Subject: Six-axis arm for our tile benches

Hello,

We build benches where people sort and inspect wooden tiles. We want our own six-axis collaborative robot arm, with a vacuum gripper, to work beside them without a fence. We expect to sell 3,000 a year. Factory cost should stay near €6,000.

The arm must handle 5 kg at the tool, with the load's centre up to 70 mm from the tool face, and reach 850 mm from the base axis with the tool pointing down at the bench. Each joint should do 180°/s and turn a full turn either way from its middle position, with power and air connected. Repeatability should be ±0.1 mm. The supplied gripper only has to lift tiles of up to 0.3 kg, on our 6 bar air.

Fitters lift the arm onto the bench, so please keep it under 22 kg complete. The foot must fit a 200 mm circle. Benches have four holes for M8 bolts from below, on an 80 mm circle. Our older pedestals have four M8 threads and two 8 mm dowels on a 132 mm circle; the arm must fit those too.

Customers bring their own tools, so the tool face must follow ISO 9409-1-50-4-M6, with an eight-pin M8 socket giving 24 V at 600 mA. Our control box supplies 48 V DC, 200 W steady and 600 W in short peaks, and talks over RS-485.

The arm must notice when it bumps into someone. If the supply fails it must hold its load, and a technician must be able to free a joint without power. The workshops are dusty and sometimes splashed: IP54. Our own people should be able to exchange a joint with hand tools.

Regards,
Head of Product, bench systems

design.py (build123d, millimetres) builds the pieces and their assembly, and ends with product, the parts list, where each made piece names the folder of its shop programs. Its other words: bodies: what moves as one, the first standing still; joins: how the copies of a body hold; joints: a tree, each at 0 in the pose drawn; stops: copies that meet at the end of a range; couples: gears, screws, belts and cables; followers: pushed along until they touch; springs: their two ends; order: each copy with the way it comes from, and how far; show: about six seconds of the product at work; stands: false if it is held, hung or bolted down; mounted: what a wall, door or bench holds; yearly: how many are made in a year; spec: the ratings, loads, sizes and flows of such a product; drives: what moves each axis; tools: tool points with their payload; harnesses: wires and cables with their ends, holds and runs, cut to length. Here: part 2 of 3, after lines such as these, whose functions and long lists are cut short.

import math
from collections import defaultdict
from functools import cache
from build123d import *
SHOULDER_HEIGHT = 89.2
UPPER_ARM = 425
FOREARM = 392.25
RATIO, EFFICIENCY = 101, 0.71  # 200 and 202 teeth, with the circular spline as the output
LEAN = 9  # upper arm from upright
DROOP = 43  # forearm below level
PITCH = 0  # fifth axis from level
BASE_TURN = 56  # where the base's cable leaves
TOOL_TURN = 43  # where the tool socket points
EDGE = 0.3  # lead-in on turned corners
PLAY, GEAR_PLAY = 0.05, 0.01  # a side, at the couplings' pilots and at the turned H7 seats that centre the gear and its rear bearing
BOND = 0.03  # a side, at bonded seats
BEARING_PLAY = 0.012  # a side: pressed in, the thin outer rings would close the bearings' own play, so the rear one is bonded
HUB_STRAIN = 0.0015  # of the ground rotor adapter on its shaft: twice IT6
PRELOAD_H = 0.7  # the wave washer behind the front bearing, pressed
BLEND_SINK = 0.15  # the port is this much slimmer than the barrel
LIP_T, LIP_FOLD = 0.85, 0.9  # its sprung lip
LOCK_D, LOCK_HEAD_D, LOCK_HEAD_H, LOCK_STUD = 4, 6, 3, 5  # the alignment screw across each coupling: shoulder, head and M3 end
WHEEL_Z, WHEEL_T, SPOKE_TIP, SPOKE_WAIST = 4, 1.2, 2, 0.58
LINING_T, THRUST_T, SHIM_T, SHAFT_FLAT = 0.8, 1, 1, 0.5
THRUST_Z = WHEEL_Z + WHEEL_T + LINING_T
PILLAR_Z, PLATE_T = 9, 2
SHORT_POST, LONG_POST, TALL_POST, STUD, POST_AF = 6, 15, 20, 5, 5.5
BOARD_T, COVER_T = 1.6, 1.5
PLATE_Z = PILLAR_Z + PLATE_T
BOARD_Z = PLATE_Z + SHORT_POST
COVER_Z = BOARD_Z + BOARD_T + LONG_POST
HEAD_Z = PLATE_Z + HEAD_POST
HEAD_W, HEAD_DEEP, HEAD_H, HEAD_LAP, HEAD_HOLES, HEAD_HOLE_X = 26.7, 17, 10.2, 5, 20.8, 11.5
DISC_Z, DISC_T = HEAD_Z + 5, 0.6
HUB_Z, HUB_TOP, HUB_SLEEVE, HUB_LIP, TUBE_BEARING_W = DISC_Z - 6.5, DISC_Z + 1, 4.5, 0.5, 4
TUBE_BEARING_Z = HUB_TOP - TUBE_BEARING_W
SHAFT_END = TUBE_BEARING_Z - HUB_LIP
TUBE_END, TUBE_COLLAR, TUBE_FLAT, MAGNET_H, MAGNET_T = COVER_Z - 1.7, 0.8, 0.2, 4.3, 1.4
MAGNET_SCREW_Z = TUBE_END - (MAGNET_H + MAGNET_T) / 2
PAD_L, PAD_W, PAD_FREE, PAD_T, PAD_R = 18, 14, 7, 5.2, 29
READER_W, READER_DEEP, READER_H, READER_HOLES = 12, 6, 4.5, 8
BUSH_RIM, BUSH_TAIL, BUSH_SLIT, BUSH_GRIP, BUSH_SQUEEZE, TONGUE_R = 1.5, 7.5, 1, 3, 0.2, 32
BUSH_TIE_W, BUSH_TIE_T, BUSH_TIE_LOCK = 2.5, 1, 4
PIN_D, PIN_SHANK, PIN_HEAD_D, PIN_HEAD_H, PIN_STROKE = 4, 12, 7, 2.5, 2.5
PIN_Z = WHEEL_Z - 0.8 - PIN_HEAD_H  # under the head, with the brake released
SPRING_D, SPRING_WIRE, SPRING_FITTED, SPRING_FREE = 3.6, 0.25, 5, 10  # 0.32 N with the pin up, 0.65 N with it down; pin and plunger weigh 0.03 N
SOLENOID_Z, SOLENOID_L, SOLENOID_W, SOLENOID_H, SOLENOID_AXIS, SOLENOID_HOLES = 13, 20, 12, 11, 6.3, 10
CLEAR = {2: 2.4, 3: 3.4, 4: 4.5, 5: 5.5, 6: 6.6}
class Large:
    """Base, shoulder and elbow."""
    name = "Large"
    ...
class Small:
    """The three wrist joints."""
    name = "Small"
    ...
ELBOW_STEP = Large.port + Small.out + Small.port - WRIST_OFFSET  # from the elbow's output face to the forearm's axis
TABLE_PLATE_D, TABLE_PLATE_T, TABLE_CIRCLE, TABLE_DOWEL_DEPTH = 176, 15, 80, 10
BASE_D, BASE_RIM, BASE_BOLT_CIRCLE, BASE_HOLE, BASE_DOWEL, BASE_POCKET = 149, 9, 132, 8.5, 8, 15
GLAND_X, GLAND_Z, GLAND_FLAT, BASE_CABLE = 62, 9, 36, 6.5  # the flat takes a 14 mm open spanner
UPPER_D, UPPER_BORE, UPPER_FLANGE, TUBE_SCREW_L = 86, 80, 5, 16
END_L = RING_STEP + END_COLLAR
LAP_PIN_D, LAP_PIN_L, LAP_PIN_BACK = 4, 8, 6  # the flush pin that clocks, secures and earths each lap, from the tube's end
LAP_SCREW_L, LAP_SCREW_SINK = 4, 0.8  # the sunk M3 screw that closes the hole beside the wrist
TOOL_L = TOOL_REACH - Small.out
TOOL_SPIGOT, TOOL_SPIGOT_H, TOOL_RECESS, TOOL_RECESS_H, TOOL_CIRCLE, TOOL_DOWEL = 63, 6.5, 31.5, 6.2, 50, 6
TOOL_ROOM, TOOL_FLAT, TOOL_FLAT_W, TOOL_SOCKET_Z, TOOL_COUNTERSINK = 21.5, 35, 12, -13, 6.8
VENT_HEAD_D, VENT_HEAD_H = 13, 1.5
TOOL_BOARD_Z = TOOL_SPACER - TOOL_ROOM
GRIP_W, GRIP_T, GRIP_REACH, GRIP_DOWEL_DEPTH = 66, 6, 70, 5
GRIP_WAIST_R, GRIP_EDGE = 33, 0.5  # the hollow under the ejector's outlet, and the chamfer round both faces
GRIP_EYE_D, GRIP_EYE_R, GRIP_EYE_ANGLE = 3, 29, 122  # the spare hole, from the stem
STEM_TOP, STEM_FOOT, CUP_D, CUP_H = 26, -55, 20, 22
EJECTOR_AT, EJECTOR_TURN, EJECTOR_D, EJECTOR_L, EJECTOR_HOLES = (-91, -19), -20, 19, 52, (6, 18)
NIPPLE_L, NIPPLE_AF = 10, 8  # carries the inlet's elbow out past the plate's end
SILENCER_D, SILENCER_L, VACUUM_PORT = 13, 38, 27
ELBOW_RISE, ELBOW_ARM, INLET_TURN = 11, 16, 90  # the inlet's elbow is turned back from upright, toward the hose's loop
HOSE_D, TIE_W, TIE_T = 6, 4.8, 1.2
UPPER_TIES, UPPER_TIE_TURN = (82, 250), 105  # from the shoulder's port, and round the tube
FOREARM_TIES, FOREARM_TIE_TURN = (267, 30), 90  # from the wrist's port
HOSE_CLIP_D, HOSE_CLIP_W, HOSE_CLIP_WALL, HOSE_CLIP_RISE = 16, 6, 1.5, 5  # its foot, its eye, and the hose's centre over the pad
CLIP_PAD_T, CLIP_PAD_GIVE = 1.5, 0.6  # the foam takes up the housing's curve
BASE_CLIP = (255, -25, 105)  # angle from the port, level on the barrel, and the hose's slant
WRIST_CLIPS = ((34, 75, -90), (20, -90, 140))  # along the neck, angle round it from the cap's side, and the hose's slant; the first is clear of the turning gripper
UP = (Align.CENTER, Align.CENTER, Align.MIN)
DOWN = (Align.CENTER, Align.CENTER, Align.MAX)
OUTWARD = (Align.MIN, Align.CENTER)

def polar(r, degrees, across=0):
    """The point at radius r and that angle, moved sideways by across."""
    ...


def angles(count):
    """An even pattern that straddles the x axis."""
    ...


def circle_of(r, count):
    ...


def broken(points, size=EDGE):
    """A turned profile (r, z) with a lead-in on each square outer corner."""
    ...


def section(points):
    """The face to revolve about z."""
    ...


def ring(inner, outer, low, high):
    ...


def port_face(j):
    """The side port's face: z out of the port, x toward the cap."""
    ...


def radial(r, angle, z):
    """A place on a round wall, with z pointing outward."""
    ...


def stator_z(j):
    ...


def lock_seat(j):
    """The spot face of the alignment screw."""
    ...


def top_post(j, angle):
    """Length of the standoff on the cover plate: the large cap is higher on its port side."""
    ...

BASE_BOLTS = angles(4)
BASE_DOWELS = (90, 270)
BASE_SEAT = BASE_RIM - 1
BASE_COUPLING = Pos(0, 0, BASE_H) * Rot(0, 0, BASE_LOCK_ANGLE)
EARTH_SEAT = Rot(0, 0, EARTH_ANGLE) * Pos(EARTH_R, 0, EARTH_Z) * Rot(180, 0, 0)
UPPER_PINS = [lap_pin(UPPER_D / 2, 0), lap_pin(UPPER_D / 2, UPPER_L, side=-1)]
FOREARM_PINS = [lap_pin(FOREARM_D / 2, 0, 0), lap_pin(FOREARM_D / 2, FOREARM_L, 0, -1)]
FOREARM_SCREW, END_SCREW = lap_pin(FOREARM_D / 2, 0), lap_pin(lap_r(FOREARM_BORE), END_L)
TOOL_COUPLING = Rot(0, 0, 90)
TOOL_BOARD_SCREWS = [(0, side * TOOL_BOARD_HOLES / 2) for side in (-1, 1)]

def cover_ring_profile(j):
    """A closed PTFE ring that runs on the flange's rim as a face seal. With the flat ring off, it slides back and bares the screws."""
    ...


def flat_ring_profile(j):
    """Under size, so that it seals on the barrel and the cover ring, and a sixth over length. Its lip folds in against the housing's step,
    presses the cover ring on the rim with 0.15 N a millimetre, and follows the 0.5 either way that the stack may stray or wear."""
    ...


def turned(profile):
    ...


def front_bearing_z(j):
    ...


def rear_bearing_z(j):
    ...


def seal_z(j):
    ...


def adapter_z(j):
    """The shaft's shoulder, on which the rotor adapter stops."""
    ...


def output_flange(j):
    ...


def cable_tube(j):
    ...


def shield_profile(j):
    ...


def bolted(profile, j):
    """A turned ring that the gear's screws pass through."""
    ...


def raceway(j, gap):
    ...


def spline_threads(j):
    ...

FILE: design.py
def inner_race(j):
    low, high = j.spline_z + j.spline_l, j.gear_z - j.hat_t - 0.8
    with BuildPart() as race:
        revolve(section([(j.flex_r + 1.2, high), (j.flex_r + 1.2, low), (j.race_r, low), *raceway(j, 0), (j.race_r, high)]), Axis.Z)
        with Locations(*[mouth for mouth, _ in spline_threads(j)]):
            Cylinder(j.screw / 2, spline_threads(j)[0][1][2] - low, align=UP, mode=Mode.SUBTRACT)
    return race.part


def circular_spline(j):
    with BuildPart() as spline:
        revolve(section(ring(j.flex_r + 0.1, j.spline_r, j.spline_z, j.spline_z + j.spline_l)), Axis.Z)
        with Locations(*[mouth for mouth, _ in spline_threads(j)]):
            Hole(CLEAR[j.screw] / 2)
    return spline.part


def flexspline(j):
    brim, mouth = j.race_r + 2, j.spline_z + 0.4
    return bolted([(j.flex_r - 0.5, mouth), (j.flex_r, mouth), (j.flex_r, j.gear_z - 1.3), (brim, j.gear_z - 1.3), (brim, j.gear_z - j.hat_t),
                   (j.gear_r - GEAR_PLAY, j.gear_z - j.hat_t), (j.gear_r - GEAR_PLAY, j.gear_z), (brim, j.gear_z), (brim, j.gear_z - 0.8), (j.flex_r - 0.5, j.gear_z - 0.8)], j)


def clip_z(j):
    return THRUST_Z + THRUST_T + j.wave_h + SHIM_T


def wave_generator(j):
    # The gear's maker supplies it on a hollow shaft made to order. Its oval cam and thin bearing are drawn as one round disc
    journal, collar, tail, cam = j.shaft_d / 2, j.shaft_d / 2 + 1.2, j.tail_d / 2, j.flex_r - 0.6
    low, groove = front_bearing_z(j), clip_z(j) + j.clip_t
    relief = [(journal - EDGE, adapter_z(j))] if j.cup_deep else []  # under size, so that bearing and seal slip over it
    with BuildPart() as shaft:
        revolve(section([(j.shaft_bore / 2, low), (journal - EDGE, low), (journal, low + EDGE), (journal, j.spline_z), (collar, j.spline_z), (collar, j.spline_z + 0.8), (cam, j.spline_z + 0.8),
                         (cam, j.spline_z + j.spline_l), (collar, j.spline_z + j.spline_l), (collar, rear_bearing_z(j)), (journal, rear_bearing_z(j)),
                         (journal, stator_z(j) - 2.5), (journal - EDGE, stator_z(j) - 2), *relief, (tail, adapter_z(j)), (tail, clip_z(j) - 0.05), (j.groove_d / 2, clip_z(j) - 0.05),
                         (j.groove_d / 2, groove), (tail, groove), (tail, SHAFT_END - EDGE), (tail - EDGE, SHAFT_END), (j.shaft_bore / 2, SHAFT_END)]), Axis.Z)
        with Locations((tail - SHAFT_FLAT, 0, WHEEL_Z + WHEEL_T)):  # the flat that drives the thrust washer and the encoder's hub
            Box(2, j.tail_d, SHAFT_END, align=(*OUTWARD, Align.MIN), mode=Mode.SUBTRACT)
    return shaft.part


def bearing_ring(bore, outside, width, inner):
    parting = bore / 2 + 0.16 * (outside - bore)
    return turned(ring(bore / 2, parting, 0, width) if inner else ring(parting + 0.05, outside / 2, 0, width))


def shaft_seal(j):
    lip, outer = j.shaft_d / 2, j.seal_d / 2 + 0.1  # its rubber jacket is over size
    return turned([(lip, 0.4), (lip + 0.8, 0.4), (lip + 1.4, j.seal_w - 1), (outer - 1, j.seal_w - 1), (outer - 1, 0), (outer, 0), (outer, j.seal_w), (lip + 0.6, j.seal_w), (lip, 1.2)])


def adapter_bore(j):
    return j.tail_d * (1 - HUB_STRAIN)


def adapter_profile(j, stock=0):
    bore, seat, neck = adapter_bore(j) / 2 - stock, j.rotor_bore / 2 - BOND, j.lining_d / 2 + EDGE
    low, high, face = stator_z(j) - 2, stator_z(j) + j.stack + 2, WHEEL_Z - LINING_T
    hollow = [(j.cup_r, adapter_z(j)), (j.cup_r, low)] if j.cup_deep else []
    return broken([(bore, adapter_z(j)), *hollow, (seat, low), (seat, high), (seat + 1, high), (seat + 1, high + 1.5), (neck, high + 1.5), (neck, face), (bore, face)])


def stator_stack(j):
    with BuildPart() as stack:
        with BuildSketch(Plane.XY.offset(stator_z(j))):
            Circle(j.stator_d / 2)
            Circle(j.gap_d / 2, mode=Mode.SUBTRACT)
            with PolarLocations(j.gap_d / 2, j.slots):
                Rectangle(2.4, 1.2, mode=Mode.SUBTRACT)
        extrude(amount=j.stack)
    return stack.part


def windings(j):
    inner, outer, low, high = j.gap_d / 2 + 1.3, j.stator_d / 2 - j.stator_rim, stator_z(j), stator_z(j) + j.stack
    with BuildPart() as coils:
        revolve(section([(inner, low), (inner, low - j.coil + 1), (inner + 1, low - j.coil), (outer - 1, low - j.coil), (outer, low - j.coil + 1), (outer, low)]), Axis.Z)
        with Locations((0, 0, low - j.coil)):
            with PolarLocations((inner + outer) / 2, j.slots):
                Box(outer - inner + 2, 0.9, 1.5 * j.coil, mode=Mode.SUBTRACT)
        mirror(about=Plane.XY.offset((low + high) / 2))
    return coils.part


def rotor(j):
    outer = j.gap_d / 2 - 0.6
    with BuildPart() as magnets:
        with BuildSketch(Plane.XY.offset(stator_z(j) - 2)):
            Circle(outer)
            Circle(j.rotor_bore / 2, mode=Mode.SUBTRACT)
            with PolarLocations(outer, 20):
                Rectangle(4, 0.5, mode=Mode.SUBTRACT)
        extrude(amount=j.stack + 4)
    return magnets.part


# ---------------------------------------------------------------- brake

def wheel_outline(j):
    """A light star of springy spokes, tapered to an even stress: their tips pass the solenoid's rod and strike the pin's head."""
    hub, tip = j.lining_d / 2, j.pin_r - 1.4
    root = hub - 2
    flank = [(root, j.spoke_w / 2), (root + SPOKE_WAIST * (tip - root), j.waist_w / 2), (tip, SPOKE_TIP / 2)]
    with BuildSketch() as star:
        Circle(hub)
        with Locations(*[Rot(0, 0, a) for a in angles(j.spokes)]):
            Polygon(*[(x, -y) for x, y in flank], *flank[::-1], align=None)
        fillet([v for v in star.vertices() if Vector(v).length > tip], 0.7)
        fillet([v for v in star.vertices() if Vector(v).length < hub + 1 and abs(v.Y) > 0.1], j.root_r)
    return star.sketch


def rounded(corners):
    """A sketch through corners (x, y, radius)."""
    with BuildSketch() as sketch:
        Polygon(*[c[:2] for c in corners], align=None)
        for radius in sorted({c[2] for c in corners} - {0}):
            spots = [Vector(c[:2]) for c in corners if c[2] == radius]
            fillet([v for v in sketch.vertices() if any((Vector(v) - spot).length < 1e-4 for spot in spots)], radius)
    return sketch.sketch


def wheel_bore(j):
    return j.tail_d + 0.2


def brake_wheel(j):
    with BuildPart() as wheel:
        extrude(wheel_outline(j), WHEEL_T, dir=(0, 0, 1))
        Hole(wheel_bore(j) / 2)
    return wheel.part


def wave_ring(inner, outer, thick, high):
    """Three waves in a gap of that height, drawn 0.2 into the face below."""
    squeeze = 0.2
    rise = (high + squeeze - thick) / 2
    hoops = [Wire([Edge.make_spline([Vector(*polar(r, a), z + rise + polar(rise, 3 * a + 180)[0]) for a in range(0, 360, 15)], periodic=True, parameters=list(range(25)))])
             for r, z in ring(inner, outer, -squeeze, thick - squeeze)]
    return Solid(Shell([face for pair in zip(hoops, hoops[1:] + hoops[:1]) for face in Shell.make_loft(pair, True).faces()])).fix()


def clutch_lining(j):
    """One on each side of the star wheel: the caught wheel holds the arm, and slips before the gear is overloaded."""
    return turned(ring(wheel_bore(j) / 2, j.lining_d / 2, 0, LINING_T))


def thrust_washer(j):
    """Keyed to the shaft, so that spring and circlip never rub."""
    with BuildPart() as washer:
        Cylinder(j.lining_d / 2, THRUST_T, align=UP)
        with BuildSketch():
            Circle(j.tail_d / 2 + PLAY)
            with Locations((j.tail_d / 2 - SHAFT_FLAT + PLAY, 0)):
                Rectangle(2, j.tail_d, align=OUTWARD, mode=Mode.SUBTRACT)
        extrude(amount=THRUST_T, mode=Mode.SUBTRACT)
    return washer.part


def wave_spring(j):
    # Pressed by 3.6 mm, so that 0.25 mm in the stack moves the slip torque by 7%. Its turns are drawn as one
    return wave_ring(j.tail_d / 2 + 0.5, j.wave_d / 2 - 0.5, 0.8, j.wave_h)


def shim_ring(j):
    return turned(ring(j.tail_d / 2 + PLAY, j.wave_d / 2, 0, SHIM_T))


def preload_washer(j):
    """Pushes the sliding front bearing, and with it the shaft, against the rear one."""
    return wave_ring(j.bearing_d / 2 - 2.2, j.bearing_d / 2 - 0.2, 0.3, PRELOAD_H)


def circlip(j):
    with BuildPart() as clip:
        with BuildSketch():
            Circle(j.groove_d / 2 + 2.3)
            with Locations((j.groove_d / 2 + 1.9, 2.4), (j.groove_d / 2 + 1.9, -2.4)):
                Circle(1.9)
                Circle(0.85, mode=Mode.SUBTRACT)
            Circle(j.groove_d / 2, mode=Mode.SUBTRACT)
            Rectangle(j.tail_d, 1.4, align=OUTWARD, mode=Mode.SUBTRACT)
        extrude(amount=j.clip_t)
    return clip.part


def pin_profile():
    r = PIN_D / 2 - 0.1
    return broken([(0, -PIN_SHANK), (r, -PIN_SHANK), (r, 0), (PIN_HEAD_D / 2, 0), (PIN_HEAD_D / 2, PIN_HEAD_H), (0, PIN_HEAD_H)])


def make_brake_pin():
    return turned(pin_profile())


def make_brake_spring():
    return turned(ring(SPRING_D / 2 - SPRING_WIRE, SPRING_D / 2, 0, SPRING_FITTED))


SOLENOID_SCREWS = [(SOLENOID_L + side * SOLENOID_HOLES) / 2 for side in (-1, 1)]
SOLENOID_CORE = 6


def make_solenoid():
    """Open frame with its coil; z is the plunger's axis."""
    with BuildPart() as solenoid:
        with Locations((-SOLENOID_AXIS, 0, 0)):
            Box(SOLENOID_H, SOLENOID_W, SOLENOID_L, align=(*OUTWARD, Align.MIN))
        with Locations((2.6 - SOLENOID_AXIS, 0, 1)):
            Box(SOLENOID_H, SOLENOID_W, SOLENOID_L - 2, align=(*OUTWARD, Align.MIN), mode=Mode.SUBTRACT)
        Cylinder(4.3, SOLENOID_L, align=UP)
        revolve(section([(0, 0), (0.8, 0), (0.8, SOLENOID_CORE), (2.05, SOLENOID_CORE), (2.05, SOLENOID_L - 1), (1.3, SOLENOID_L - 1), (1.3, SOLENOID_L), (0, SOLENOID_L)]), Axis.Z, mode=Mode.SUBTRACT)
        with Locations(*[radial(SOLENOID_AXIS, 180, z) for z in SOLENOID_SCREWS]):
            Cylinder(1, 2.6, align=DOWN, mode=Mode.SUBTRACT)
    return solenoid.part


def make_solenoid_plunger():
    """Drawn pulled in; its upper end is the button that frees the brake by hand."""
    tip, shoulder = PIN_Z + PIN_HEAD_H - SOLENOID_Z, SOLENOID_L - 1 - PIN_STROKE
    return turned([(0, tip), (0.75, tip), (0.75, SOLENOID_CORE), (2, SOLENOID_CORE), (2, shoulder), (1.25, shoulder), (1.25, SOLENOID_L + 2), (0, SOLENOID_L + 2)])


# ---------------------------------------------------------------- plates, board and encoders

TAB_W, TAB_TOP, TAB_BEND = 10, SOLENOID_Z + SOLENOID_L - 1.5, 2
SOLENOID_GAP = SOLENOID_W + 3
GUARD_END = WHEEL_Z - 1.5
TIE_POST_W, TIE_POST_TOP, TIE_Z, TIE_OFF = 5, 25, 22, 1.8


def tab_x(j):
    return j.pin_r - SOLENOID_AXIS


def head_x(j):
    return j.disc_r - HEAD_LAP


def head_posts(j):
    return [polar(head_x(j) + HEAD_HOLE_X, j.head_angle, side * HEAD_HOLES / 2) for side in (-1, 1)]


def posts(j):
    return [polar(j.post_r, a) for a in j.posts]


def deck(j, notches, hole):
    """The round outline of board and mounting plate; notches are (angle, radius, width)."""
    with BuildSketch() as outline:
        Circle(j.board_r)
        for angle, r, width in notches:
            with Locations(Rot(0, 0, angle) * Pos(r, 0)):
                RectangleRounded(30, width, 1, align=OUTWARD, mode=Mode.SUBTRACT)
        Circle(hole / 2, mode=Mode.SUBTRACT)
    return outline.sketch


def tie_post(j):
    """Angle and outer face of the tab to which the side port's wires are tied."""
    angle, r, _ = j.notches[0]
    return angle, r + 0.5 + PLATE_T


def tabs(j):
    """Angle, outer face, width and end level of the mounting plate's tabs: for the solenoid, for the tie, and the guard between star wheel and wires."""
    return [(j.pin_angle, tab_x(j), TAB_W, TAB_TOP), (*tie_post(j), TIE_POST_W, TIE_POST_TOP), (j.guard_angle, j.pin_r + PLATE_T - 0.2, j.guard_w, GUARD_END)]


def heel_of(face):
    """Where the bend of a tab begins."""
    return face - PLATE_T - TAB_BEND


def plate_blank(j, reaches):
    """The mounting plate's flat, with each tab's tongue out to its reach."""
    reliefs = [(j.pin_angle, heel_of(tab_x(j)) - PLATE_T, SOLENOID_GAP), *[(angle, heel_of(face) - PLATE_T, width + 7) for angle, face, width, _ in tabs(j)[1:]]]
    with BuildSketch() as blank:
        add(deck(j, [*reliefs, *j.notches[1:]], j.plate_hole))
        for (angle, face, width, _), reach in zip(tabs(j), reaches):
            root = heel_of(face) - 2 * PLATE_T
            with Locations(Rot(0, 0, angle) * Pos(root, 0)):
                Rectangle(reach - root, width, align=OUTWARD)
        with Locations(*posts(j)):
            Circle(1.6, mode=Mode.SUBTRACT)
    return blank.sketch


def mounting_plate(j):
    with BuildPart() as plate:
        extrude(Pos(0, 0, PILLAR_Z) * plate_blank(j, [heel_of(face) for _, face, *_ in tabs(j)]), PLATE_T, dir=(0, 0, 1))
        for angle, face, width, end in tabs(j):
            knee, toward = (PLATE_Z + TAB_BEND, Align.MAX) if end > PLATE_Z else (PILLAR_Z - TAB_BEND, Align.MIN)
            with BuildSketch(Plane(Rot(0, 0, angle) * Plane.XZ.location)):
                with Locations((heel_of(face), knee)):
                    Circle(TAB_BEND + PLATE_T)
                    Circle(TAB_BEND, mode=Mode.SUBTRACT)
                    Rectangle(10, 10, align=(Align.MIN, toward), mode=Mode.INTERSECT)
                with Locations((face, end)):
                    Rectangle(PLATE_T, abs(end - knee), align=(Align.MAX, toward))
            extrude(amount=width / 2, both=True)
        with Locations(*[radial(tab_x(j), j.pin_angle, SOLENOID_Z + z) for z in SOLENOID_SCREWS]):
            Cylinder(CLEAR[2] / 2, PLATE_T, align=DOWN, mode=Mode.SUBTRACT)
        with Locations(*head_posts(j)):
            Hole(CLEAR[2] / 2)
    return plate.part


def drive_board(j):
    with BuildPart() as board:
        extrude(deck(j, [*j.notches, (j.pin_angle, tab_x(j) - PLATE_T - 2.5, SOLENOID_GAP)], j.tail_d + 3), BOARD_T, dir=(0, 0, 1))
        with Locations(*posts(j)):
            Hole(1.6)
        with Locations(*head_posts(j)):
            Hole(3)
    return board.part


def hub_profile(j):
    """Its lip stops on the shaft's end and so sets the disc's height; over the lip sits the cable tube's rear bearing."""
    bore, seat, lip, low = j.tail_d / 2 + 0.01, j.tube_bearing_d / 2 + BEARING_PLAY, j.tail_d / 2 - 0.7, HUB_Z - HUB_SLEEVE
    sleeve, pilot, outer = j.tail_d / 2 + 0.9, j.tail_d / 2 + 1.5, j.tail_d / 2 + 3.5
    return broken([(bore, low), (sleeve, low), (sleeve, HUB_Z), (outer, HUB_Z), (outer, DISC_Z), (pilot, DISC_Z), (pilot, HUB_TOP), (seat, HUB_TOP),
                   (seat, TUBE_BEARING_Z), (lip, TUBE_BEARING_Z), (lip, SHAFT_END), (bore, SHAFT_END)])


HUB_SCREW_Z = SHAFT_END - 1.2


def encoder_hub(j):
    with BuildPart() as hub:
        revolve(section(hub_profile(j)), Axis.Z)
        with Locations(radial(j.tail_d / 2 - 1, 0, HUB_SCREW_Z)):
            Cylinder(1, 6, align=UP, mode=Mode.SUBTRACT)
    return hub.part


def code_disc(j):
    return turned(ring(j.tail_d / 2 + 1.5 + BOND, j.disc_r, DISC_Z, DISC_Z + DISC_T))


HEAD_PINS_X = HEAD_DEEP + 1.3


def make_read_head():
    """Forked optical module; its five pins turn down into a socket strip that stands on the board."""
    with BuildPart() as head:
        Box(HEAD_DEEP, HEAD_W, HEAD_H, align=(*OUTWARD, Align.MIN))
        chamfer(head.edges().filter_by(Axis.Z), 2.5)
        with Locations((0, 0, DISC_Z - HEAD_Z + DISC_T / 2)):
            Box(2 * HEAD_LAP + 2, HEAD_W, 1.8, mode=Mode.SUBTRACT)
        with Locations(*[(HEAD_HOLE_X, side * HEAD_HOLES / 2) for side in (-1, 1)]):
            Hole(1.35)  # their play on the M2 screws lets the head be set to its disc from above, with a gauge
        with Locations((HEAD_PINS_X, 0, BOARD_Z + BOARD_T - HEAD_Z)):
            Box(2.6, 12.7, 6, align=UP)
    return head.part


def magnet_ring(j):
    """Stands on the inner ring of the tube's bearing. It only has to tell the motor's turn, to 1.8 degrees: the optical disc gives the fine angle."""
    bore, low, rim = j.tube_d / 2, TUBE_END - MAGNET_H, TUBE_END - MAGNET_T
    with BuildPart() as magnet:
        revolve(section([(bore, HUB_TOP), (bore + 0.6, HUB_TOP), (bore + 0.6, low), (bore + 3, low), (bore + 3, rim), (j.magnet_r, rim), (j.magnet_r, TUBE_END), (bore, TUBE_END)]), Axis.Z)
        with Locations(radial(bore - 1, 0, MAGNET_SCREW_Z)):
            Cylinder(1, 5, align=UP, mode=Mode.SUBTRACT)
    return magnet.part


def make_gap_pad():
    # Pressed by 14% under the board and by 29% under its transistors; drawn flat, 0.2 into these
    with BuildPart() as pad:
        Box(PAD_L, PAD_W, PAD_T, align=UP)
    return pad.part


def make_ring_reader():
    with BuildPart() as reader:
        Box(READER_DEEP, READER_W, READER_H, align=DOWN)
        with Locations((0, READER_HOLES / 2), (0, -READER_HOLES / 2)):
            Hole(1)
    return reader.part


def reader_x(j):
    return j.magnet_r + 0.5 + READER_DEEP / 2


def reader_screws(j):
    return [polar(reader_x(j), j.reader_angle, side * READER_HOLES / 2) for side in (-1, 1)]


def cover_outline(j):
    """Corners (x, y, radius): the large plate is square, cut back for the plugs, solenoid and read head; the small one has three arms."""
    if j is Large:
        edge = posts(j)[0][0] + 3.2
        half = [(28, 16, 20), (edge, 30, 3), (edge, edge, 3), (-edge, edge, 3), (-edge, 31, 1), (-34, 28, 2), (-34, 16, 2), (-27, 11, 2)]
        return half + [(x, -y, r) for x, y, r in half[::-1]]
    arms = [[(*polar(18, a, -5.5), 2), (*polar(j.post_r + 3.2, a, -3.2), 2.5), (*polar(j.post_r + 3.2, a, 3.2), 2.5), (*polar(18, a, 5.5), 2)] for a in j.posts]
    webs = [[(*polar(19, a + on), 15) for on in (43, 77)] for a in j.posts]
    return [*arms[0], *webs[0], *arms[1], (*polar(16, j.head_angle, -9), 2), (*polar(16, j.head_angle, 7), 2), *arms[2], *webs[2]]


def cover_plate(j):
    with BuildPart() as plate:
        extrude(rounded(cover_outline(j)), COVER_T, dir=(0, 0, 1))
        with BuildSketch(Rot(0, 0, j.keyhole_angle)) as keyhole:  # the bush enters at the wide end and snaps through the throat to the middle
            Circle(j.bush_d / 2)
            Rectangle(j.bush_d, j.throat, align=OUTWARD)
            with Locations((j.bush_d, 0)):
                Circle(j.bush_d / 2 + BUSH_RIM + 0.5)
            fillet([v for v in keyhole.vertices() if abs(v.Y) > 1], 1.5)
        extrude(amount=COVER_T, mode=Mode.SUBTRACT)
        if j is Large:
            with BuildSketch():  # two tongues
                with Locations(*[Rot(0, 0, a) * Pos(TONGUE_R, 0) for a in j.posts[1:3]]):
                    SlotOverall(22, 6.4)
                    SlotOverall(18.8, 3.2, mode=Mode.SUBTRACT)
                    Rectangle(12, 8, align=(Align.MAX, Align.CENTER), mode=Mode.SUBTRACT)
            extrude(amount=COVER_T, mode=Mode.SUBTRACT)
        with Locations(*posts(j)):
            Hole(1.6)
        with Locations(*reader_screws(j)):
            Hole(CLEAR[2] / 2)
    return plate.part


def bush_profile(j):
    """It grips the wires at its very top: below they are free to twist, and above neither twist nor pull reaches the plugs."""
    bore, neck, rim, tail, back = j.bundle / 2 - BUSH_SQUEEZE, j.bush_d / 2 + BUSH_SQUEEZE, j.bush_d / 2 + BUSH_RIM, BUSH_TAIL / 2, 2 * COVER_T
    grip = j.bush_h - BUSH_GRIP
    return [(2.8, -1.2), (rim, -1.2), (rim, 0), (neck, 0), (neck, COVER_T), (rim, COVER_T), (rim - 0.3, back), (tail + 0.8, back), (tail, grip - 1.5), (tail, j.bush_h),
            (bore, j.bush_h), (bore, grip), (2.2, grip - 1.5)]


def wire_bush(j):
    """Slit from end to end, so that it goes over a finished wire set."""
    with BuildPart() as bush:
        revolve(section(bush_profile(j)), Axis.Z)
        Box(j.bush_d, BUSH_SLIT, 3 * j.bush_h, align=(*OUTWARD, Align.CENTER), mode=Mode.SUBTRACT)
    return bush.part


def make_bush_tie():
    """Draws the bush's slit shut round the wires."""
    with BuildPart() as tie:
        revolve(section(ring(BUSH_TAIL / 2 - BUSH_SQUEEZE, BUSH_TAIL / 2 - BUSH_SQUEEZE + BUSH_TIE_T, -BUSH_TIE_W / 2, BUSH_TIE_W / 2)), Axis.Z)
        with Locations(radial(BUSH_TAIL / 2, 0, 0)):
            Box(BUSH_TIE_LOCK, BUSH_TIE_LOCK, BUSH_TIE_LOCK, align=UP)
    return tie.part


# ---------------------------------------------------------------- the made pieces of a module, in both sizes

def make_large_output_flange():
    return output_flange(Large)


def make_small_output_flange():
    return output_flange(Small)


def make_large_cover_ring():
    return turned(cover_ring_profile(Large))


def make_small_cover_ring():
    return turned(cover_ring_profile(Small))


def make_large_flat_ring():
    return turned(flat_ring_profile(Large))


def make_small_flat_ring():
    return turned(flat_ring_profile(Small))


def make_large_cable_tube():
    return cable_tube(Large)


def make_small_cable_tube():
    return cable_tube(Small)


def make_large_bearing_shield():
    return bolted(shield_profile(Large), Large)


def make_small_bearing_shield():
    return bolted(shield_profile(Small), Small)


def make_large_rotor_adapter():
    return turned(adapter_profile(Large))


def make_small_rotor_adapter():
    return turned(adapter_profile(Small))


def make_large_brake_wheel():
    return brake_wheel(Large)


def make_small_brake_wheel():
    return brake_wheel(Small)


def make_large_thrust_washer():
    return thrust_washer(Large)


def make_small_thrust_washer():
    return thrust_washer(Small)


def make_large_wire_bush():
    return wire_bush(Large)


def make_small_wire_bush():
    return wire_bush(Small)


def make_large_mounting_plate():
    return mounting_plate(Large)


def make_small_mounting_plate():
    return mounting_plate(Small)


def make_large_drive_board():
    return drive_board(Large)


def make_small_drive_board():
    return drive_board(Small)


def make_large_encoder_hub():
    return encoder_hub(Large)


def make_small_encoder_hub():
    return encoder_hub(Small)


def make_large_cover_plate():
    return cover_plate(Large)


def make_small_cover_plate():
    return cover_plate(Small)


# ---------------------------------------------------------------- gripper

EJECTOR = Pos(*EJECTOR_AT) * Rot(0, 0, EJECTOR_TURN)
EJECTOR_SCREWS = [tuple((EJECTOR * Pos(x, 0)).position)[:2] for x in EJECTOR_HOLES]
EJECTOR_AXIS = EJECTOR_D / 2 + 0.5
GRIP_WAIST = Vector(-GRIP_REACH / 2, -math.sqrt((GRIP_W / 2 + GRIP_WAIST_R) ** 2 - (GRIP_REACH / 2) ** 2))  # centre of the arc that touches both round ends
GRIP_ENDS = [Vector(0, 0), Vector(-GRIP_REACH, 0)]
GRIP_EYE = tuple(GRIP_ENDS[1] + polar(GRIP_EYE_R, GRIP_EYE_ANGLE))[:2]


def waist_ends(r):
    """Where the hollow runs into the two ends, if they have that radius."""
    return [end + (GRIP_WAIST - end).normalized() * r for end in GRIP_ENDS]


def make_gripper_plate():
    """A round pad under the tool face and one round the stem, with a straight back and a hollow front between them."""
    r = GRIP_W / 2
    near, far = waist_ends(r)
    with BuildPart() as plate:
        with BuildSketch():
            with BuildLine():
                Line((0, r), (-GRIP_REACH, r))
                ThreePointArc((-GRIP_REACH, r), (-GRIP_REACH - r, 0), far)
                RadiusArc(far, near, GRIP_WAIST_R)
                ThreePointArc(near, (r, 0), (0, r))
            make_face()
        extrude(amount=GRIP_T, dir=(0, 0, -1))
        chamfer(plate.edges().filter_by(Plane.XY), GRIP_EDGE)
        with Locations(*circle_of(TOOL_CIRCLE / 2, 4)):  # ISO 9409-1-50-4-M6
            Hole(CLEAR[6] / 2)
        with Locations((TOOL_CIRCLE / 2, 0)):
            Hole(TOOL_DOWEL / 2)
        with Locations(*EJECTOR_SCREWS):
            Hole(CLEAR[3] / 2)
        with Locations(GRIP_EYE):
            Hole(GRIP_EYE_D / 2)
        with Locations((-GRIP_REACH, 0)):  # M10 x 1 for the stem
            Hole(5)
    return plate.part


def make_suction_stem():
    with BuildPart() as stem:
        revolve(section([(2.5, STEM_FOOT), (4, STEM_FOOT), (4, -28), (5, -28), (5, STEM_TOP), (2.5, STEM_TOP), (2.5, STEM_TOP - 6), (1.5, STEM_TOP - 6),
                         (1.5, STEM_FOOT + 6), (2.5, STEM_FOOT + 6)]), Axis.Z)
        for z, high, flats in ((-GRIP_T - 4, 4, 14), (STEM_FOOT, 10, 12)):
            with BuildSketch(Plane.XY.offset(z)):
                RegularPolygon(flats / 2, 6, major_radius=False)
                Circle(3, mode=Mode.SUBTRACT)
            extrude(amount=high)
    return stem.part


def make_suction_cup():
    r = CUP_D / 2
    return turned([(1.2, 4.5), (2.5, 4.5), (2.5, 0), (5.5, 0), (5.5, -6), (r - 0.5, -9), (6, -12), (r - 0.5, -15), (6, -18), (r, -CUP_H), (r - 1.2, -CUP_H), (4.6, -18),
                   (r - 2, -15), (4.6, -12), (r - 2, -9), (4, -6.3), (1.2, -6.3)])


EJECTOR_INLET = Pos(0, 0, EJECTOR_AXIS) * Rot(0, -90, 0)
EJECTOR_OUTLET = Pos(EJECTOR_L, 0, EJECTOR_AXIS) * Rot(0, 90, 0)
EJECTOR_VACUUM = Plane((VACUUM_PORT, -EJECTOR_AXIS, EJECTOR_AXIS), x_dir=(0, 0, 1), z_dir=(0, -1, 0)).location

def make_ejector():
    with BuildPart() as ejector:
        with Locations(EJECTOR_INLET):
            Cylinder(EJECTOR_D / 2, EJECTOR_L, align=DOWN)
        chamfer(ejector.edges().filter_by(GeomType.CIRCLE), 1.5)
        with Locations((2, 0, 0)):
            Box(20, 9, 4, align=(*OUTWARD, Align.MIN))
        with Locations(EJECTOR_VACUUM):
            Cylinder(5.5, 4, align=DOWN)
        for port, deep in ((EJECTOR_INLET, EJECTOR_L), (EJECTOR_VACUUM, EJECTOR_AXIS)):
            with Locations(port):
                Cylinder(2.5, 5.5, align=DOWN, mode=Mode.SUBTRACT)
                Cylinder(1.5 if deep > 20 else 1.2, deep, align=DOWN, mode=Mode.SUBTRACT)
        with Locations(EJECTOR_OUTLET):
            Cylinder(3, 10, align=DOWN, mode=Mode.SUBTRACT)
        with Locations(*[(x, 0) for x in EJECTOR_HOLES]):
            Cylinder(1.5, 7, align=UP, mode=Mode.SUBTRACT)
    return ejector.part


def make_inlet_nipple():
    with BuildPart() as nipple:
        with BuildSketch():
            RegularPolygon(NIPPLE_AF / 2, 6, major_radius=False)
        extrude(amount=NIPPLE_L)
        Cylinder(2.5, 4, align=DOWN)
        with Locations((0, 0, NIPPLE_L)):
            Cylinder(2.5, 5.5, align=DOWN, mode=Mode.SUBTRACT)
        Hole(1.25)
    return nipple.part


def make_ejector_collar():
    return turned(ring(3, SILENCER_D / 2 + 1, 0, 6))


def make_silencer():
    return turned([(1.5, -10), (3, -10), (3, 6), (SILENCER_D / 2, 6), (SILENCER_D / 2, 5 + SILENCER_L), (SILENCER_D / 2 - 1, 6 + SILENCER_L), (1.5, 6 + SILENCER_L)])


def elbow_fitting(stud_d, stud_l):
    """Its stud or plain stem down z, the hose toward x."""
    with BuildPart() as elbow:
        revolve(section([(0, -stud_l), (stud_d / 2, -stud_l), (stud_d / 2, 0), (4.5, 0), (4.5, ELBOW_RISE), (0, ELBOW_RISE)]), Axis.Z)
        with Locations(radial(ELBOW_ARM - 2, 0, ELBOW_RISE)):
            Cylinder(5.5, ELBOW_ARM + 3, align=DOWN)
        fillet(elbow.faces().sort_by(Axis.X)[0].edges(), 3)
        with Locations(radial(ELBOW_ARM - 2, 0, ELBOW_RISE)):
            Cylinder(1.5, ELBOW_ARM, align=DOWN, mode=Mode.SUBTRACT)
            Cylinder(HOSE_D / 2, 9, align=DOWN, mode=Mode.SUBTRACT)
        with Locations((0, 0, ELBOW_RISE)):
            Cylinder(1.2, ELBOW_RISE + stud_l, align=DOWN, mode=Mode.SUBTRACT)
    return elbow.part


def elbow_collar():
    return turned(ring(HOSE_D / 2, 5.8, -2, 0))


def hose_r(tube_d):
    return (tube_d + HOSE_D) / 2 + 0.1


def cable_tie(tube_d, lock):
    """Drawn tight round the tube and the hose, which lies on x; its lock stands at that angle."""
    r, eye = tube_d / 2, HOSE_D / 2 + 0.1
    wrap = math.degrees(math.acos((r - eye) / hose_r(tube_d)))
    with BuildPart() as tie:
        with BuildSketch():
            for grow, mode in ((TIE_T, Mode.ADD), (0, Mode.SUBTRACT)):
                (x0, y0), (x1, y1) = polar(r + grow, wrap), polar(eye + grow, wrap)
                Circle(r + grow, mode=mode)
                Polygon((x0, -y0), (hose_r(tube_d) + x1, -y1), (hose_r(tube_d) + x1, y1), (x0, y0), align=None, mode=mode)
                with Locations((hose_r(tube_d), 0)):
                    Circle(eye + grow, mode=mode)
        extrude(amount=TIE_W / 2, both=True)
        with Locations(radial(r + 0.5 if lock else hose_r(tube_d) + eye + 0.5, lock, 0)):
            Box(TIE_W + 2.6, 7, 6, align=UP)
    return tie.part


def make_hose_clip():
    """Drawn latched round the hose, which lies along x."""
    eye = HOSE_D / 2 + HOSE_CLIP_WALL
    with BuildPart() as clip:
        Cylinder(HOSE_CLIP_D / 2, HOSE_CLIP_WALL, align=UP)
        with BuildSketch(Plane.YZ):
            Rectangle(2 * eye, HOSE_CLIP_RISE, align=(Align.CENTER, Align.MIN))
            with Locations((0, HOSE_CLIP_RISE)):
                Circle(eye)
                Circle(HOSE_D / 2, mode=Mode.SUBTRACT)
        extrude(amount=HOSE_CLIP_W / 2, both=True)
    return clip.part


def make_clip_pad():
    with BuildPart() as pad:
        Cylinder(HOSE_CLIP_D / 2, CLIP_PAD_T, align=DOWN)
    return pad.part


# ---------------------------------------------------------------- standard fasteners

HEADS = {"ISO4762": {2: (3.8, 2, 1.5), 3: (5.5, 3, 2.5), 4: (7, 4, 3), 8: (13, 8, 6)}, "ISO7380": {3: (5.7, 1.65, 2), 6: (10.5, 3.3, 4)}}


def screw(size, length, standard="ISO4762"):
    across, high, key = HEADS[standard][size]
    crown = [(across / 2, 0.3), (0.42 * across, 0.6 * high), (0.25 * across, high)] if standard == "ISO7380" else [(across / 2, 0.9 * high), (0.45 * across, high)]
    with BuildPart() as piece:
        revolve(section([(0, -length), (0.38 * size, -length), (size / 2, 0.12 * size - length), (size / 2, 0), (across / 2, 0), *crown, (0, high)]), Axis.Z)
        with BuildSketch(Plane.XY.offset(high)):
            RegularPolygon(key / 2, 6, major_radius=False)
        extrude(amount=-0.55 * high, mode=Mode.SUBTRACT)
    return piece.part


def coupling_length(j):
    return 2 * j.screw + 4


def coupling_screw(j, length):
    """Hexagon screw with a captive washer, ISO 10644."""
    with BuildPart() as piece:
        Cylinder(j.washer_d / 2, j.washer_t, align=UP)
        Cylinder(j.screw / 2, length - j.washer_t, align=DOWN)
        with BuildSketch(Plane.XY.offset(j.washer_t)):
            RegularPolygon(HEADS["ISO4762"][j.screw][0] / 2, 6, major_radius=False)
        extrude(amount={3: 2, 4: 2.8}[j.screw])
    return piece.part


def alignment_screw(j):
    """Shoulder screw, z = 0 under its head. It clocks and locks a coupling, and closes the way by which the gear is greased."""
    head, shoulder, tip = LOCK_HEAD_D / 2, LOCK_D / 2 - 0.01, -j.lock_l - LOCK_STUD
    with BuildPart() as piece:
        revolve(section(broken([(0, tip), (1.5, tip), (1.5, -j.lock_l), (shoulder, -j.lock_l), (shoulder, 0), (head, 0), (head, LOCK_HEAD_H), (0, LOCK_HEAD_H)])), Axis.Z)
        with BuildSketch(Plane.XY.offset(LOCK_HEAD_H)):
            RegularPolygon(1.25, 6, major_radius=False)
        extrude(amount=-1.6, mode=Mode.SUBTRACT)
    return piece.part


def standoff(size, length, flats, stud):
    with BuildPart() as piece:
        with BuildSketch():
            RegularPolygon(flats / 2, 6, major_radius=False, rotation=30)
        extrude(amount=length)
        if stud:
            Cylinder(size / 2, stud, align=DOWN)
        with Locations((0, 0, length)):
            Cylinder(size / 2, post_thread(length) if stud else length, align=DOWN, mode=Mode.SUBTRACT)
    return piece.part


def post_thread(length):
    return min(length - 2, 7)


def set_screw(size, length, key):
    tip = 0.325 * size
    with BuildPart() as piece:
        revolve(section([(0, -length), (tip, -length), (size / 2, size / 2 - tip - length), (size / 2, 0), (0, 0)]), Axis.Z)
        with BuildSketch():
            RegularPolygon(key / 2, 6, major_radius=False)
        extrude(amount=-size / 2, mode=Mode.SUBTRACT)
    return piece.part


def dowel(d, length):
    return turned(broken(ring(0, d / 2, 0, length), 0.5))


# ---------------------------------------------------------------- where the modules stand

def heading(degrees):
    """A direction in the arm's plane, from +x toward +z."""
    x, z = polar(1, degrees)
    return Vector(x, 0, z)


def module_frames():
    back, upper, fore, fifth = Vector(0, 1, 0), heading(90 + LEAN), heading(180 + DROOP), heading(PITCH)
    base = Vector(0, 0, TABLE_PLATE_T + SHOULDER_HEIGHT)
    shoulder = base - back * (Large.port + Large.out)
    elbow = shoulder + upper * UPPER_ARM
    first = elbow + back * (Large.out + ELBOW_STEP) + fore * FOREARM
    second = first - back * (Small.port + Small.out)
    third = second - fifth * (Small.port + Small.out)
    return [Plane(origin, x_dir=port, z_dir=axis).location for origin, port, axis in (
        (base, -back, heading(90)), (shoulder, upper, -back), (elbow, -upper, -back), (first, -fore, back), (second, back, fifth), (third, fifth, heading(PITCH + 90)))]


MODULES = module_frames()
SIZES = [Large] * 3 + [Small] * 3
PORTS = [frame * port_face(j).location for frame, j in zip(MODULES, SIZES)]
BASE = Pos(0, 0, TABLE_PLATE_T) * Rot(0, 0, BASE_TURN)
BEND = MODULES[2] * Pos(0, 0, -Large.out) * Rot(0, 0, DROOP - LEAN - 90)
TOOL = MODULES[5] * Pos(0, 0, -Small.out) * Rot(0, 0, TOOL_TURN)
COUPLINGS = [BASE * BASE_COUPLING, PORTS[0], BEND, PORTS[4], PORTS[5], TOOL * TOOL_COUPLING]  # the face that each output is screwed to
OUTPUTS = [face * Pos(0, 0, j.out) for face, j in zip(COUPLINGS, SIZES)]  # each module's frame, turned with its output
GRIPPER = TOOL * Pos(0, 0, -TOOL_L)
FLIP = Rot(180, 0, 0)

AXES = ["base", "shoulder", "elbow", "wrist 1", "wrist 2", "wrist 3"]
# Each axis turns once either way from its zero: arm stretched out level, tool pointing sideways.
# With the elbow folded right up the wrist meets the base: the program or the joint limits keep it clear.
TRAVEL, POSE = 360, [90 - BASE_TURN, LEAN - 90, 90 + DROOP - LEAN, DROOP - PITCH - 270, 90, TOOL_TURN]
LINKS = ["foot", "shoulder link", "upper arm", "forearm", "wrist 1 link", "wrist 2 link", "tool"]
HOUSED_ON = [LINKS[k] for k in (1, 2, 2, 3, 4, 5)]  # the first two modules ride on the link that they turn
OUTPUT_ON = [LINKS[k] for k in (0, 1, 3, 4, 5, 6)]

# ---------------------------------------------------------------- copies, joins and order of assembly
# Screws that go into metal get thread lock, but for those of the caps and the earth screw.

places, bodies = defaultdict(list), {link: [] for link in LINKS}
joins, joints, couples, drives, followers, stops, springs, order = [], [], [], [], [], [], [], []


def place(piece, body, *locations):
    """Adds copies of a piece to a body, and gives their names."""
    names = [f"{piece}-{len(places[piece]) + k + 1}" for k in range(len(locations))]
    places[piece] += locations
    bodies.setdefault(body, []).extend(names)
    return names


def point(frame, x=0, y=0, z=0):
    return [round(v, 4) for v in (frame * Pos(x, y, z)).position]


def way(frame, x=0, y=0, z=0):
    return [round(v, 7) for v in ((frame * Pos(x, y, z)).position - frame.position).normalized()]


def put(names, frame, side=1, travel=60):
    """A step of the order, along the frame's z."""
    return {"put": names, "from": way(frame, z=side), "travel": travel}


def aside(name, steps, frame, side=1, travel=60):
    """A group that is built aside and then put in."""
    return [{"group": name, "steps": steps}, put(["@" + name], frame, side, travel)]


def join(first, second, how):
    joins.append([first[0], second[0], how])


def build_drive(k, housing):
    """Gear, bearings, motor and output flange of the k-th module."""
    j, at, out, axis = SIZES[k], MODULES[k], OUTPUTS[k], AXES[k]
    fixed, output, spinning = HOUSED_ON[k], OUTPUT_ON[k], f"{axis} rotor"
    own = lambda piece, body, *where: place(f"{j.name} {piece}", body, *(where or [at]))
    stack, coils, magnets = own("stator", fixed), own("windings", fixed), own("rotor", spinning)
    flats = at * Rot(0, 0, j.grub_angle)
    hat, cam, spline = own("flexspline", fixed), own("wave generator", spinning, flats), own("circular spline", output, out)
    gear = hat + own("outer race", fixed) + own("output seal", fixed) + own("inner race", output, out) + spline + cam
    front, rear = at * Pos(0, 0, front_bearing_z(j)), at * Pos(0, 0, rear_bearing_z(j))
    front_in, front_out = own("bearing inner ring", spinning, front), own("bearing outer ring", output, front)
    rear_in, rear_out = own("bearing inner ring", spinning, rear), own("bearing outer ring", fixed, rear)
    shield, seal, adapter = own("bearing shield", fixed), own("shaft seal", fixed, at * Pos(0, 0, seal_z(j))), own("rotor adapter", spinning)
    flange, tube = own("output flange", output, out), own("cable tube", output, flats)
    gear_screws = own("gear screw", fixed, *[at * Pos(x, y, j.gear_z - j.gear_l) * FLIP for x, y in circle_of(j.screw_r, j.gear_screws)])
    flange_screws = own("flange screw", output, *[out * Pos(x, y, j.flange_screw_z) * FLIP for x, y in circle_of(j.spline_screw_r, j.spline_screws)])
    preload = own("preload washer", output, out * Pos(0, 0, front_bearing_z(j) - PRELOAD_H))
    for pair in ((front_in, cam), (rear_in, cam), (seal, shield), (adapter, cam)):
        join(*pair, "press")  # the shaft's k5 journals are drawn at their nominal size
    for pair in ((stack, housing), (magnets, adapter), (tube, flange), (rear_out, shield)):
        join(*pair, "glue")
    hinge = {"type": "hinge", "at": point(at, z=j.gear_z), "axis": way(at, z=1)}
    joints.append({"name": axis, "on": LINKS[k], "moves": LINKS[k + 1], "range": [-TRAVEL - POSE[k], TRAVEL - POSE[k]], **hinge})
    joints.append({"name": spinning, "on": fixed, "moves": spinning, **hinge})
    couples.append({"follows": spinning, "drive": axis, "ratio": RATIO if fixed == LINKS[k] else -RATIO, "between": cam + spline, "unit": True})
    drives.append({"joint": axis, "by": stack + magnets, "rated": j.rated, "peak": j.peak, "speed": 180, "brake": True})
    return [put(stack + coils, at, -1, 80),
            *aside(f"{axis} gear", [{"put": gear}, put(rear_in + rear_out, at, 1, 80),
                                    *aside(f"{axis} shield", [{"put": shield}, put(seal, at)], at, 1, 80),
                                    *aside(f"{axis} rotor", [{"put": adapter}, put(magnets, at, -1)], at)], at, -1, 110),
            put(gear_screws, at, -1), put(front_in + front_out, at, -1),
            *aside(f"{axis} output", [{"put": flange}, put(tube, at, -1, 120), put(preload, at, 1, 120)], at, -1, 120), put(flange_screws, at, -1)]


def build_brake(k):
    """Star wheel and its clutch, pin and spring, and the mounting plate with the solenoid."""
    j, at, axis = SIZES[k], MODULES[k], AXES[k]
    fixed, spinning, sliding, pushing = HOUSED_ON[k], f"{axis} rotor", f"{axis} brake pin", f"{axis} plunger"
    star = at * Rot(0, 0, j.pin_angle)
    bore = star * Pos(j.pin_r, 0)
    spring = place("Brake spring", fixed, bore * Pos(0, 0, PIN_Z - PIN_SHANK - SPRING_FITTED))
    pin = place("Brake pin", sliding, bore * Pos(0, 0, PIN_Z))
    wheel = place(f"{j.name} brake wheel", spinning, star * Pos(0, 0, WHEEL_Z))  # held on the rotor by friction alone, and listed as one body with it
    linings = [place(f"{j.name} clutch lining", spinning, at * Pos(0, 0, z)) for z in (WHEEL_Z - LINING_T, WHEEL_Z + WHEEL_T)]
    thrust, wave, shim = (place(f"{j.name} {piece}", spinning, at * Rot(0, 0, j.grub_angle) * Pos(0, 0, z))
                          for piece, z in (("thrust washer", THRUST_Z), ("wave spring", THRUST_Z + THRUST_T), ("shim ring", clip_z(j) - SHIM_T)))
    clip = place(f"{j.name} circlip", spinning, star * Pos(0, 0, clip_z(j)))
    plate = place(f"{j.name} mounting plate", fixed, at)
    solenoid, plunger = place("Solenoid", fixed, bore * Pos(0, 0, SOLENOID_Z)), place("Solenoid plunger", pushing, bore * Pos(0, 0, SOLENOID_Z))
    screws = place("Solenoid screw", fixed, *[at * radial(tab_x(j) - PLATE_T, j.pin_angle, SOLENOID_Z + z) * FLIP for z in SOLENOID_SCREWS])
    stands = place("Head standoff", fixed, *[at * Pos(x, y, PLATE_Z) for x, y in head_posts(j)])
    stand_screws = place("Standoff screw", fixed, *[at * Pos(x, y, PILLAR_Z) * FLIP for x, y in head_posts(j)])
    steps = [{"put": plate}, put(solenoid + plunger, at), {"put": screws, "from": way(star, x=-1), "travel": 10}, put(stands, at), put(stand_screws, at, -1)]
    if j is Large:  # at 2.6 K/W together, they lead the bridge's 3.2 W into the plate
        pads = place("Gap pad", fixed, *[at * Rot(0, 0, a) * Pos(PAD_R, 0, PLATE_Z) for a in j.bridges])
        joins.extend([name, plate[0], "glue"] for name in pads)
        steps.append(put(pads, at))
    slide = {"type": "slide", "on": fixed, "at": point(bore), "axis": way(at, z=1), "range": [0, PIN_STROKE]}
    joints.extend([{"name": pushing, "moves": pushing, "holds_by": solenoid + plunger, **slide}, {"name": sliding, "moves": sliding, **slide}])
    followers.append({"joint": sliding, "between": pin + plunger, "toward": 1})
    stops.extend({"joint": pushing, "at": end, "between": plunger + solenoid} for end in (0, PIN_STROKE))
    springs.append({"copy": spring[0], "from": [fixed, point(bore, z=PIN_Z - PIN_SHANK - SPRING_FITTED)], "to": [sliding, point(bore, z=PIN_Z - PIN_SHANK)]})
    return [*[put(names, at) for names in (spring, pin, linings[0], wheel, linings[1], thrust, wave, shim, clip)],
            *aside(f"{axis} solenoid", steps, at, 1, 70)]


def build_electronics(k):
    """Board, both encoders and the cover plate."""
    j, at, axis = SIZES[k], MODULES[k], AXES[k]
    fixed, spinning = HOUSED_ON[k], f"{axis} rotor"
    post = lambda length, a, z: place({SHORT_POST: "Short", LONG_POST: "Long", TALL_POST: "Tall"}[length] + " standoff", fixed, at * Rot(0, 0, a) * Pos(j.post_r, 0, z))[0]
    lower = [post(SHORT_POST, a, PLATE_Z) for a in j.posts]
    middle = [post(LONG_POST, a, BOARD_Z + BOARD_T) for a in j.posts]
    upper = [post(top_post(j, a), a, COVER_Z + COVER_T) for a in j.posts]
    board = place(f"{j.name} drive board", fixed, at * Pos(0, 0, BOARD_Z))
    flats, seat = at * Rot(0, 0, j.grub_angle), at * Pos(0, 0, TUBE_BEARING_Z)  # both set screws face the low side of the rim
    hub, disc = place(f"{j.name} encoder hub", spinning, flats), place(f"{j.name} code disc", spinning, at)
    inner, outer = place(f"{j.name} tube bearing inner ring", OUTPUT_ON[k], seat), place(f"{j.name} tube bearing outer ring", spinning, seat)
    grub_at = flats * radial(j.tail_d / 2 - SHAFT_FLAT + 3, 0, HUB_SCREW_Z)
    grub = place("Set screw", spinning, grub_at)
    head = place("Read head", fixed, at * Rot(0, 0, j.head_angle) * Pos(head_x(j), 0, HEAD_Z))
    head_screws = place("Head screw", fixed, *[at * Pos(x, y, HEAD_Z + HEAD_H) for x, y in head_posts(j)])
    magnet = place(f"{j.name} magnet ring", OUTPUT_ON[k], flats)
    ring_grub_at = flats * radial(j.tube_d / 2 - TUBE_FLAT + 3, 0, MAGNET_SCREW_Z)
    ring_grub = place("Set screw", OUTPUT_ON[k], ring_grub_at)  # only snug, 0.04 N m, as it carries no torque; ring, hub and board come off under the cap
    cover = place(f"{j.name} cover plate", fixed, at * Pos(0, 0, COVER_Z))
    reader = place("Ring reader", fixed, at * Rot(0, 0, j.reader_angle) * Pos(reader_x(j), 0, COVER_Z))
    screws = place("Reader screw", fixed, *[at * Pos(x, y, COVER_Z + COVER_T) for x, y in reader_screws(j)])
    for part in (disc, outer):
        join(part, hub, "glue")
    return [put(lower, at), put(board, at),
            {"group": f"{axis} encoder", "steps": [{"put": hub}, put(disc, at), put(inner + outer, at)]}, put([f"@{axis} encoder", *head], at),
            put(grub, grub_at, 1, 6), put(head_screws, at), put(magnet, at), put(ring_grub, ring_grub_at, 1, 20), put(middle, at),
            *aside(f"{axis} cover", [{"put": cover}, put(reader, at, -1), put(screws, at)], at), put(upper, at)]


def lock(j, body, face):
    where = face * lock_seat(j)
    return put(place(f"{j.name} alignment screw", body, where), where, 1, 25)


def build_module(k):
    j, at = SIZES[k], MODULES[k]
    housing = place(f"{j.name} housing", HOUSED_ON[k], at)
    order.append({"group": f"{AXES[k]} module", "steps": [{"put": housing}, *build_drive(k, housing), *build_brake(k), *build_electronics(k)]})


def preset_screws(j, body, face):
    return put(place(f"{j.name} coupling screw", body, *[face * Rot(0, 0, a) * Pos(j.screw_r, 0, j.washer_z) * Rot(0, 0, 30) for a in angles(j.screws)]), face, 1, 20)


def twist_on(group, j, body, face, side, ring_body, ring_frame):
    """The screws stand three turns loose: their heads pass the keyholes, a twist seats them, and the alignment screw goes in.
    An open spanner tightens them through the gap, to 2.4 or 1 N m, and the two rings close it."""
    order.extend([{**put([group], face, side, 25), "turn": {"at": point(face), "axis": way(face, z=1), "angle": -side * j.twist}}, lock(j, body, face)])
    for piece, z in (("cover ring", 0), ("flat ring", -LIP_FOLD / 2)):  # the flat ring is drawn free, half of its fold into each of the two faces that it presses
        order.append({"put": place(f"{j.name} {piece}", ring_body, ring_frame * Pos(0, 0, z)), "in_place": "opened"})  # both are closed rings, parked behind the gap beforehand


def couple_output(k, group):
    """Joins the k-th module's output to its neighbour; whichever of the two comes later is the group."""
    j, screws = SIZES[k], preset_screws(SIZES[k], OUTPUT_ON[k], COUPLINGS[k])
    if k < 2:
        order.insert(-1, screws)
    else:
        order[-1]["steps"].append(screws)
    twist_on(group, j, OUTPUT_ON[k], COUPLINGS[k], 1 if k < 2 else -1, HOUSED_ON[k], MODULES[k] * Pos(0, 0, -j.out))


GLAND, EARTH = BASE * radial(GLAND_X, 0, GLAND_Z), BASE * EARTH_SEAT
TOOL_SOCKET = TOOL * radial(TOOL_FLAT, 0, TOOL_SOCKET_Z)
STEM = GRIPPER * Pos(-GRIP_REACH, 0)
VACUUM_RISER = (EJECTOR * EJECTOR_VACUUM * Pos(0, 0, ELBOW_RISE)).position
VACUUM_TURN = math.degrees(math.atan2(VACUUM_RISER.Y, VACUUM_RISER.X + GRIP_REACH))
INLET = GRIPPER * EJECTOR * EJECTOR_INLET
ELBOWS = [INLET * Pos(0, 0, NIPPLE_L) * Rot(0, 0, INLET_TURN), GRIPPER * EJECTOR * EJECTOR_VACUUM, STEM * Pos(0, 0, STEM_TOP) * Rot(0, 0, VACUUM_TURN),
          GRIPPER * Pos(VACUUM_RISER.X, VACUUM_RISER.Y, STEM_TOP) * Rot(0, 0, VACUUM_TURN + 180)]
TIES = ([PORTS[1] * Pos(0, 0, z) * Rot(0, 0, UPPER_TIE_TURN) for z in UPPER_TIES], [PORTS[3] * Pos(0, 0, z) * Rot(0, 0, FOREARM_TIE_TURN) for z in FOREARM_TIES])
CLIP_LIFT = CLIP_PAD_T - CLIP_PAD_GIVE
HOSE_CLIPS = {0: MODULES[0] * radial(Large.r + CLIP_LIFT, *BASE_CLIP[:2]) * Rot(0, 0, BASE_CLIP[2]),
              **{k: MODULES[k] * Pos(x, 0) * Rot(angle, 0, 0) * Pos(0, 0, Small.r - BLEND_SINK + CLIP_LIFT) * Rot(0, 0, slant) for k, (x, angle, slant) in zip((4, 5), WRIST_CLIPS)}}


def build_foot():
    plate = place("Table plate", "foot", Rot(0, 0, BASE_TURN))
    dowels = place("Base dowel", "foot", *[BASE * Pos(*polar(BASE_BOLT_CIRCLE / 2, a), -TABLE_DOWEL_DEPTH) for a in BASE_DOWELS])
    joins.extend([name, plate[0], "press"] for name in dowels)  # m6 in H7, drawn at their nominal size
    order.extend([{"put": plate}, put(dowels, BASE),
                  *aside("base plate", [{"put": place("Base plate", "foot", BASE)}, put(place("Cable gland", "foot", GLAND), GLAND),
                                        put(place("Earth screw", "foot", EARTH * Pos(0, 0, 0.8)), EARTH)], BASE),
                  put(place("Base bolt", "foot", *[BASE * Pos(*polar(BASE_BOLT_CIRCLE / 2, a), BASE_SEAT) for a in BASE_BOLTS]), BASE)])


def lap_pins(body, tube, frame, spots):
    """They go in while the glue is wet, and so set the axes at the tube's two ends parallel."""
    pins = [place("Lap pin", body, frame * spot * Pos(0, 0, -LAP_PIN_L)) for spot in spots]
    for pin in pins:
        join(pin, tube, "press")  # m6 in H7, drawn at their nominal size
    return [put(pin, frame * spot, 1, 15) for pin, spot in zip(pins, spots)]


def build_upper_arm():
    at = PORTS[1] * Pos(0, 0, UPPER_FLANGE)
    tube = place("Upper tube", "upper arm", at)
    flanges = [place("Tube flange", "upper arm", port) for port in PORTS[1:3]]
    screws = [[lock(Large, "upper arm", port),
               *[{"put": place("Tube screw", "upper arm", port * Pos(x, y, UPPER_FLANGE)), "path": [[20 * v for v in way(port, z=1)], [60 * v for v in way(port, x, y)]]}
                 for x, y in circle_of(Large.screw_r, Large.screws)]] for port in PORTS[1:3]]
    for flange in flanges:
        join(flange, tube, "glue")
    steps = [{"put": tube}, put(flanges[0], PORTS[1], -1), put(flanges[1], PORTS[2], -1), *lap_pins("upper arm", tube, at, UPPER_PINS)]
    order.extend([*aside("upper tube", steps, PORTS[1]), *screws[0]])
    build_module(2)
    order.extend([put(["@elbow module"], PORTS[1]), *screws[1]])


def build_forearm():
    bend, end = place("Elbow bend", "forearm", BEND), place("Forearm end", "forearm", PORTS[3])
    at = PORTS[3] * Pos(0, 0, END_L)
    tube = place("Forearm tube", "forearm", at)
    join(bend, tube, "glue")
    join(end, tube, "glue")
    hole = at * FOREARM_SCREW * Pos(0, 0, -LAP_SCREW_SINK)
    order.append({"group": "forearm", "steps": [{"put": bend}, put(tube, at, -1), put(end, at, -1), *lap_pins("forearm", tube, at, FOREARM_PINS),
                                                put(place("Lap screw", "forearm", hole), hole, 1, 15)]})
    couple_output(2, "@forearm")
    build_module(3)
    order[-1]["steps"].append(preset_screws(Small, "forearm", PORTS[3]))
    twist_on("@wrist 1 module", Small, "forearm", PORTS[3], -1, "forearm", PORTS[3])


def build_tool_flange():
    flange, plug = place("Tool flange", "tool", TOOL), place("Vent plug", "tool", GRIPPER * Pos(0, 0, TOOL_RECESS_H + VENT_HEAD_H))
    socket, seal = (place(piece, "tool", TOOL_SOCKET) for piece in ("Tool socket", "Socket seal"))
    join(plug, flange, "press")
    order.append({"group": "tool flange", "steps": [
        {"put": flange}, put(plug, TOOL, -1), *aside("sealed socket", [{"put": socket}, put(seal, TOOL_SOCKET, -1)], TOOL_SOCKET),
        put(place("Board spacer", "tool", *[TOOL * Pos(x, y, -TOOL_ROOM) for x, y in TOOL_BOARD_SCREWS]), TOOL),
        put(place("Tool board", "tool", TOOL * Pos(0, 0, TOOL_BOARD_Z)), TOOL),
        put(place("Board screw", "tool", *[TOOL * Pos(x, y, TOOL_BOARD_Z + BOARD_T) for x, y in TOOL_BOARD_SCREWS]), TOOL)]})
    couple_output(5, "@tool flange")


def grip_wires(k):
    """Once the set has come up through cable tube and keyhole with its plugs on, the bush is opened over it, snapped into the cover plate and tied."""
    j, at, body = SIZES[k], MODULES[k] * Pos(0, 0, COVER_Z) * Rot(0, 0, SIZES[k].keyhole_angle), HOUSED_ON[k]
    bush, tie = place(f"{j.name} wire bush", body, at), place("Bush tie", body, at * Pos(0, 0, j.bush_h - BUSH_TIE_LOCK / 2))
    join(bush, [f"{j.name} cover plate-{k % 3 + 1}"], "snap")
    join(tie, bush, "tie")
    order.extend([{"put": bush, "path": [[j.bush_d * v for v in way(at, x=1)], [30 * v for v in way(at, z=1)]]}, {"put": tie, "in_place": "tied"}])
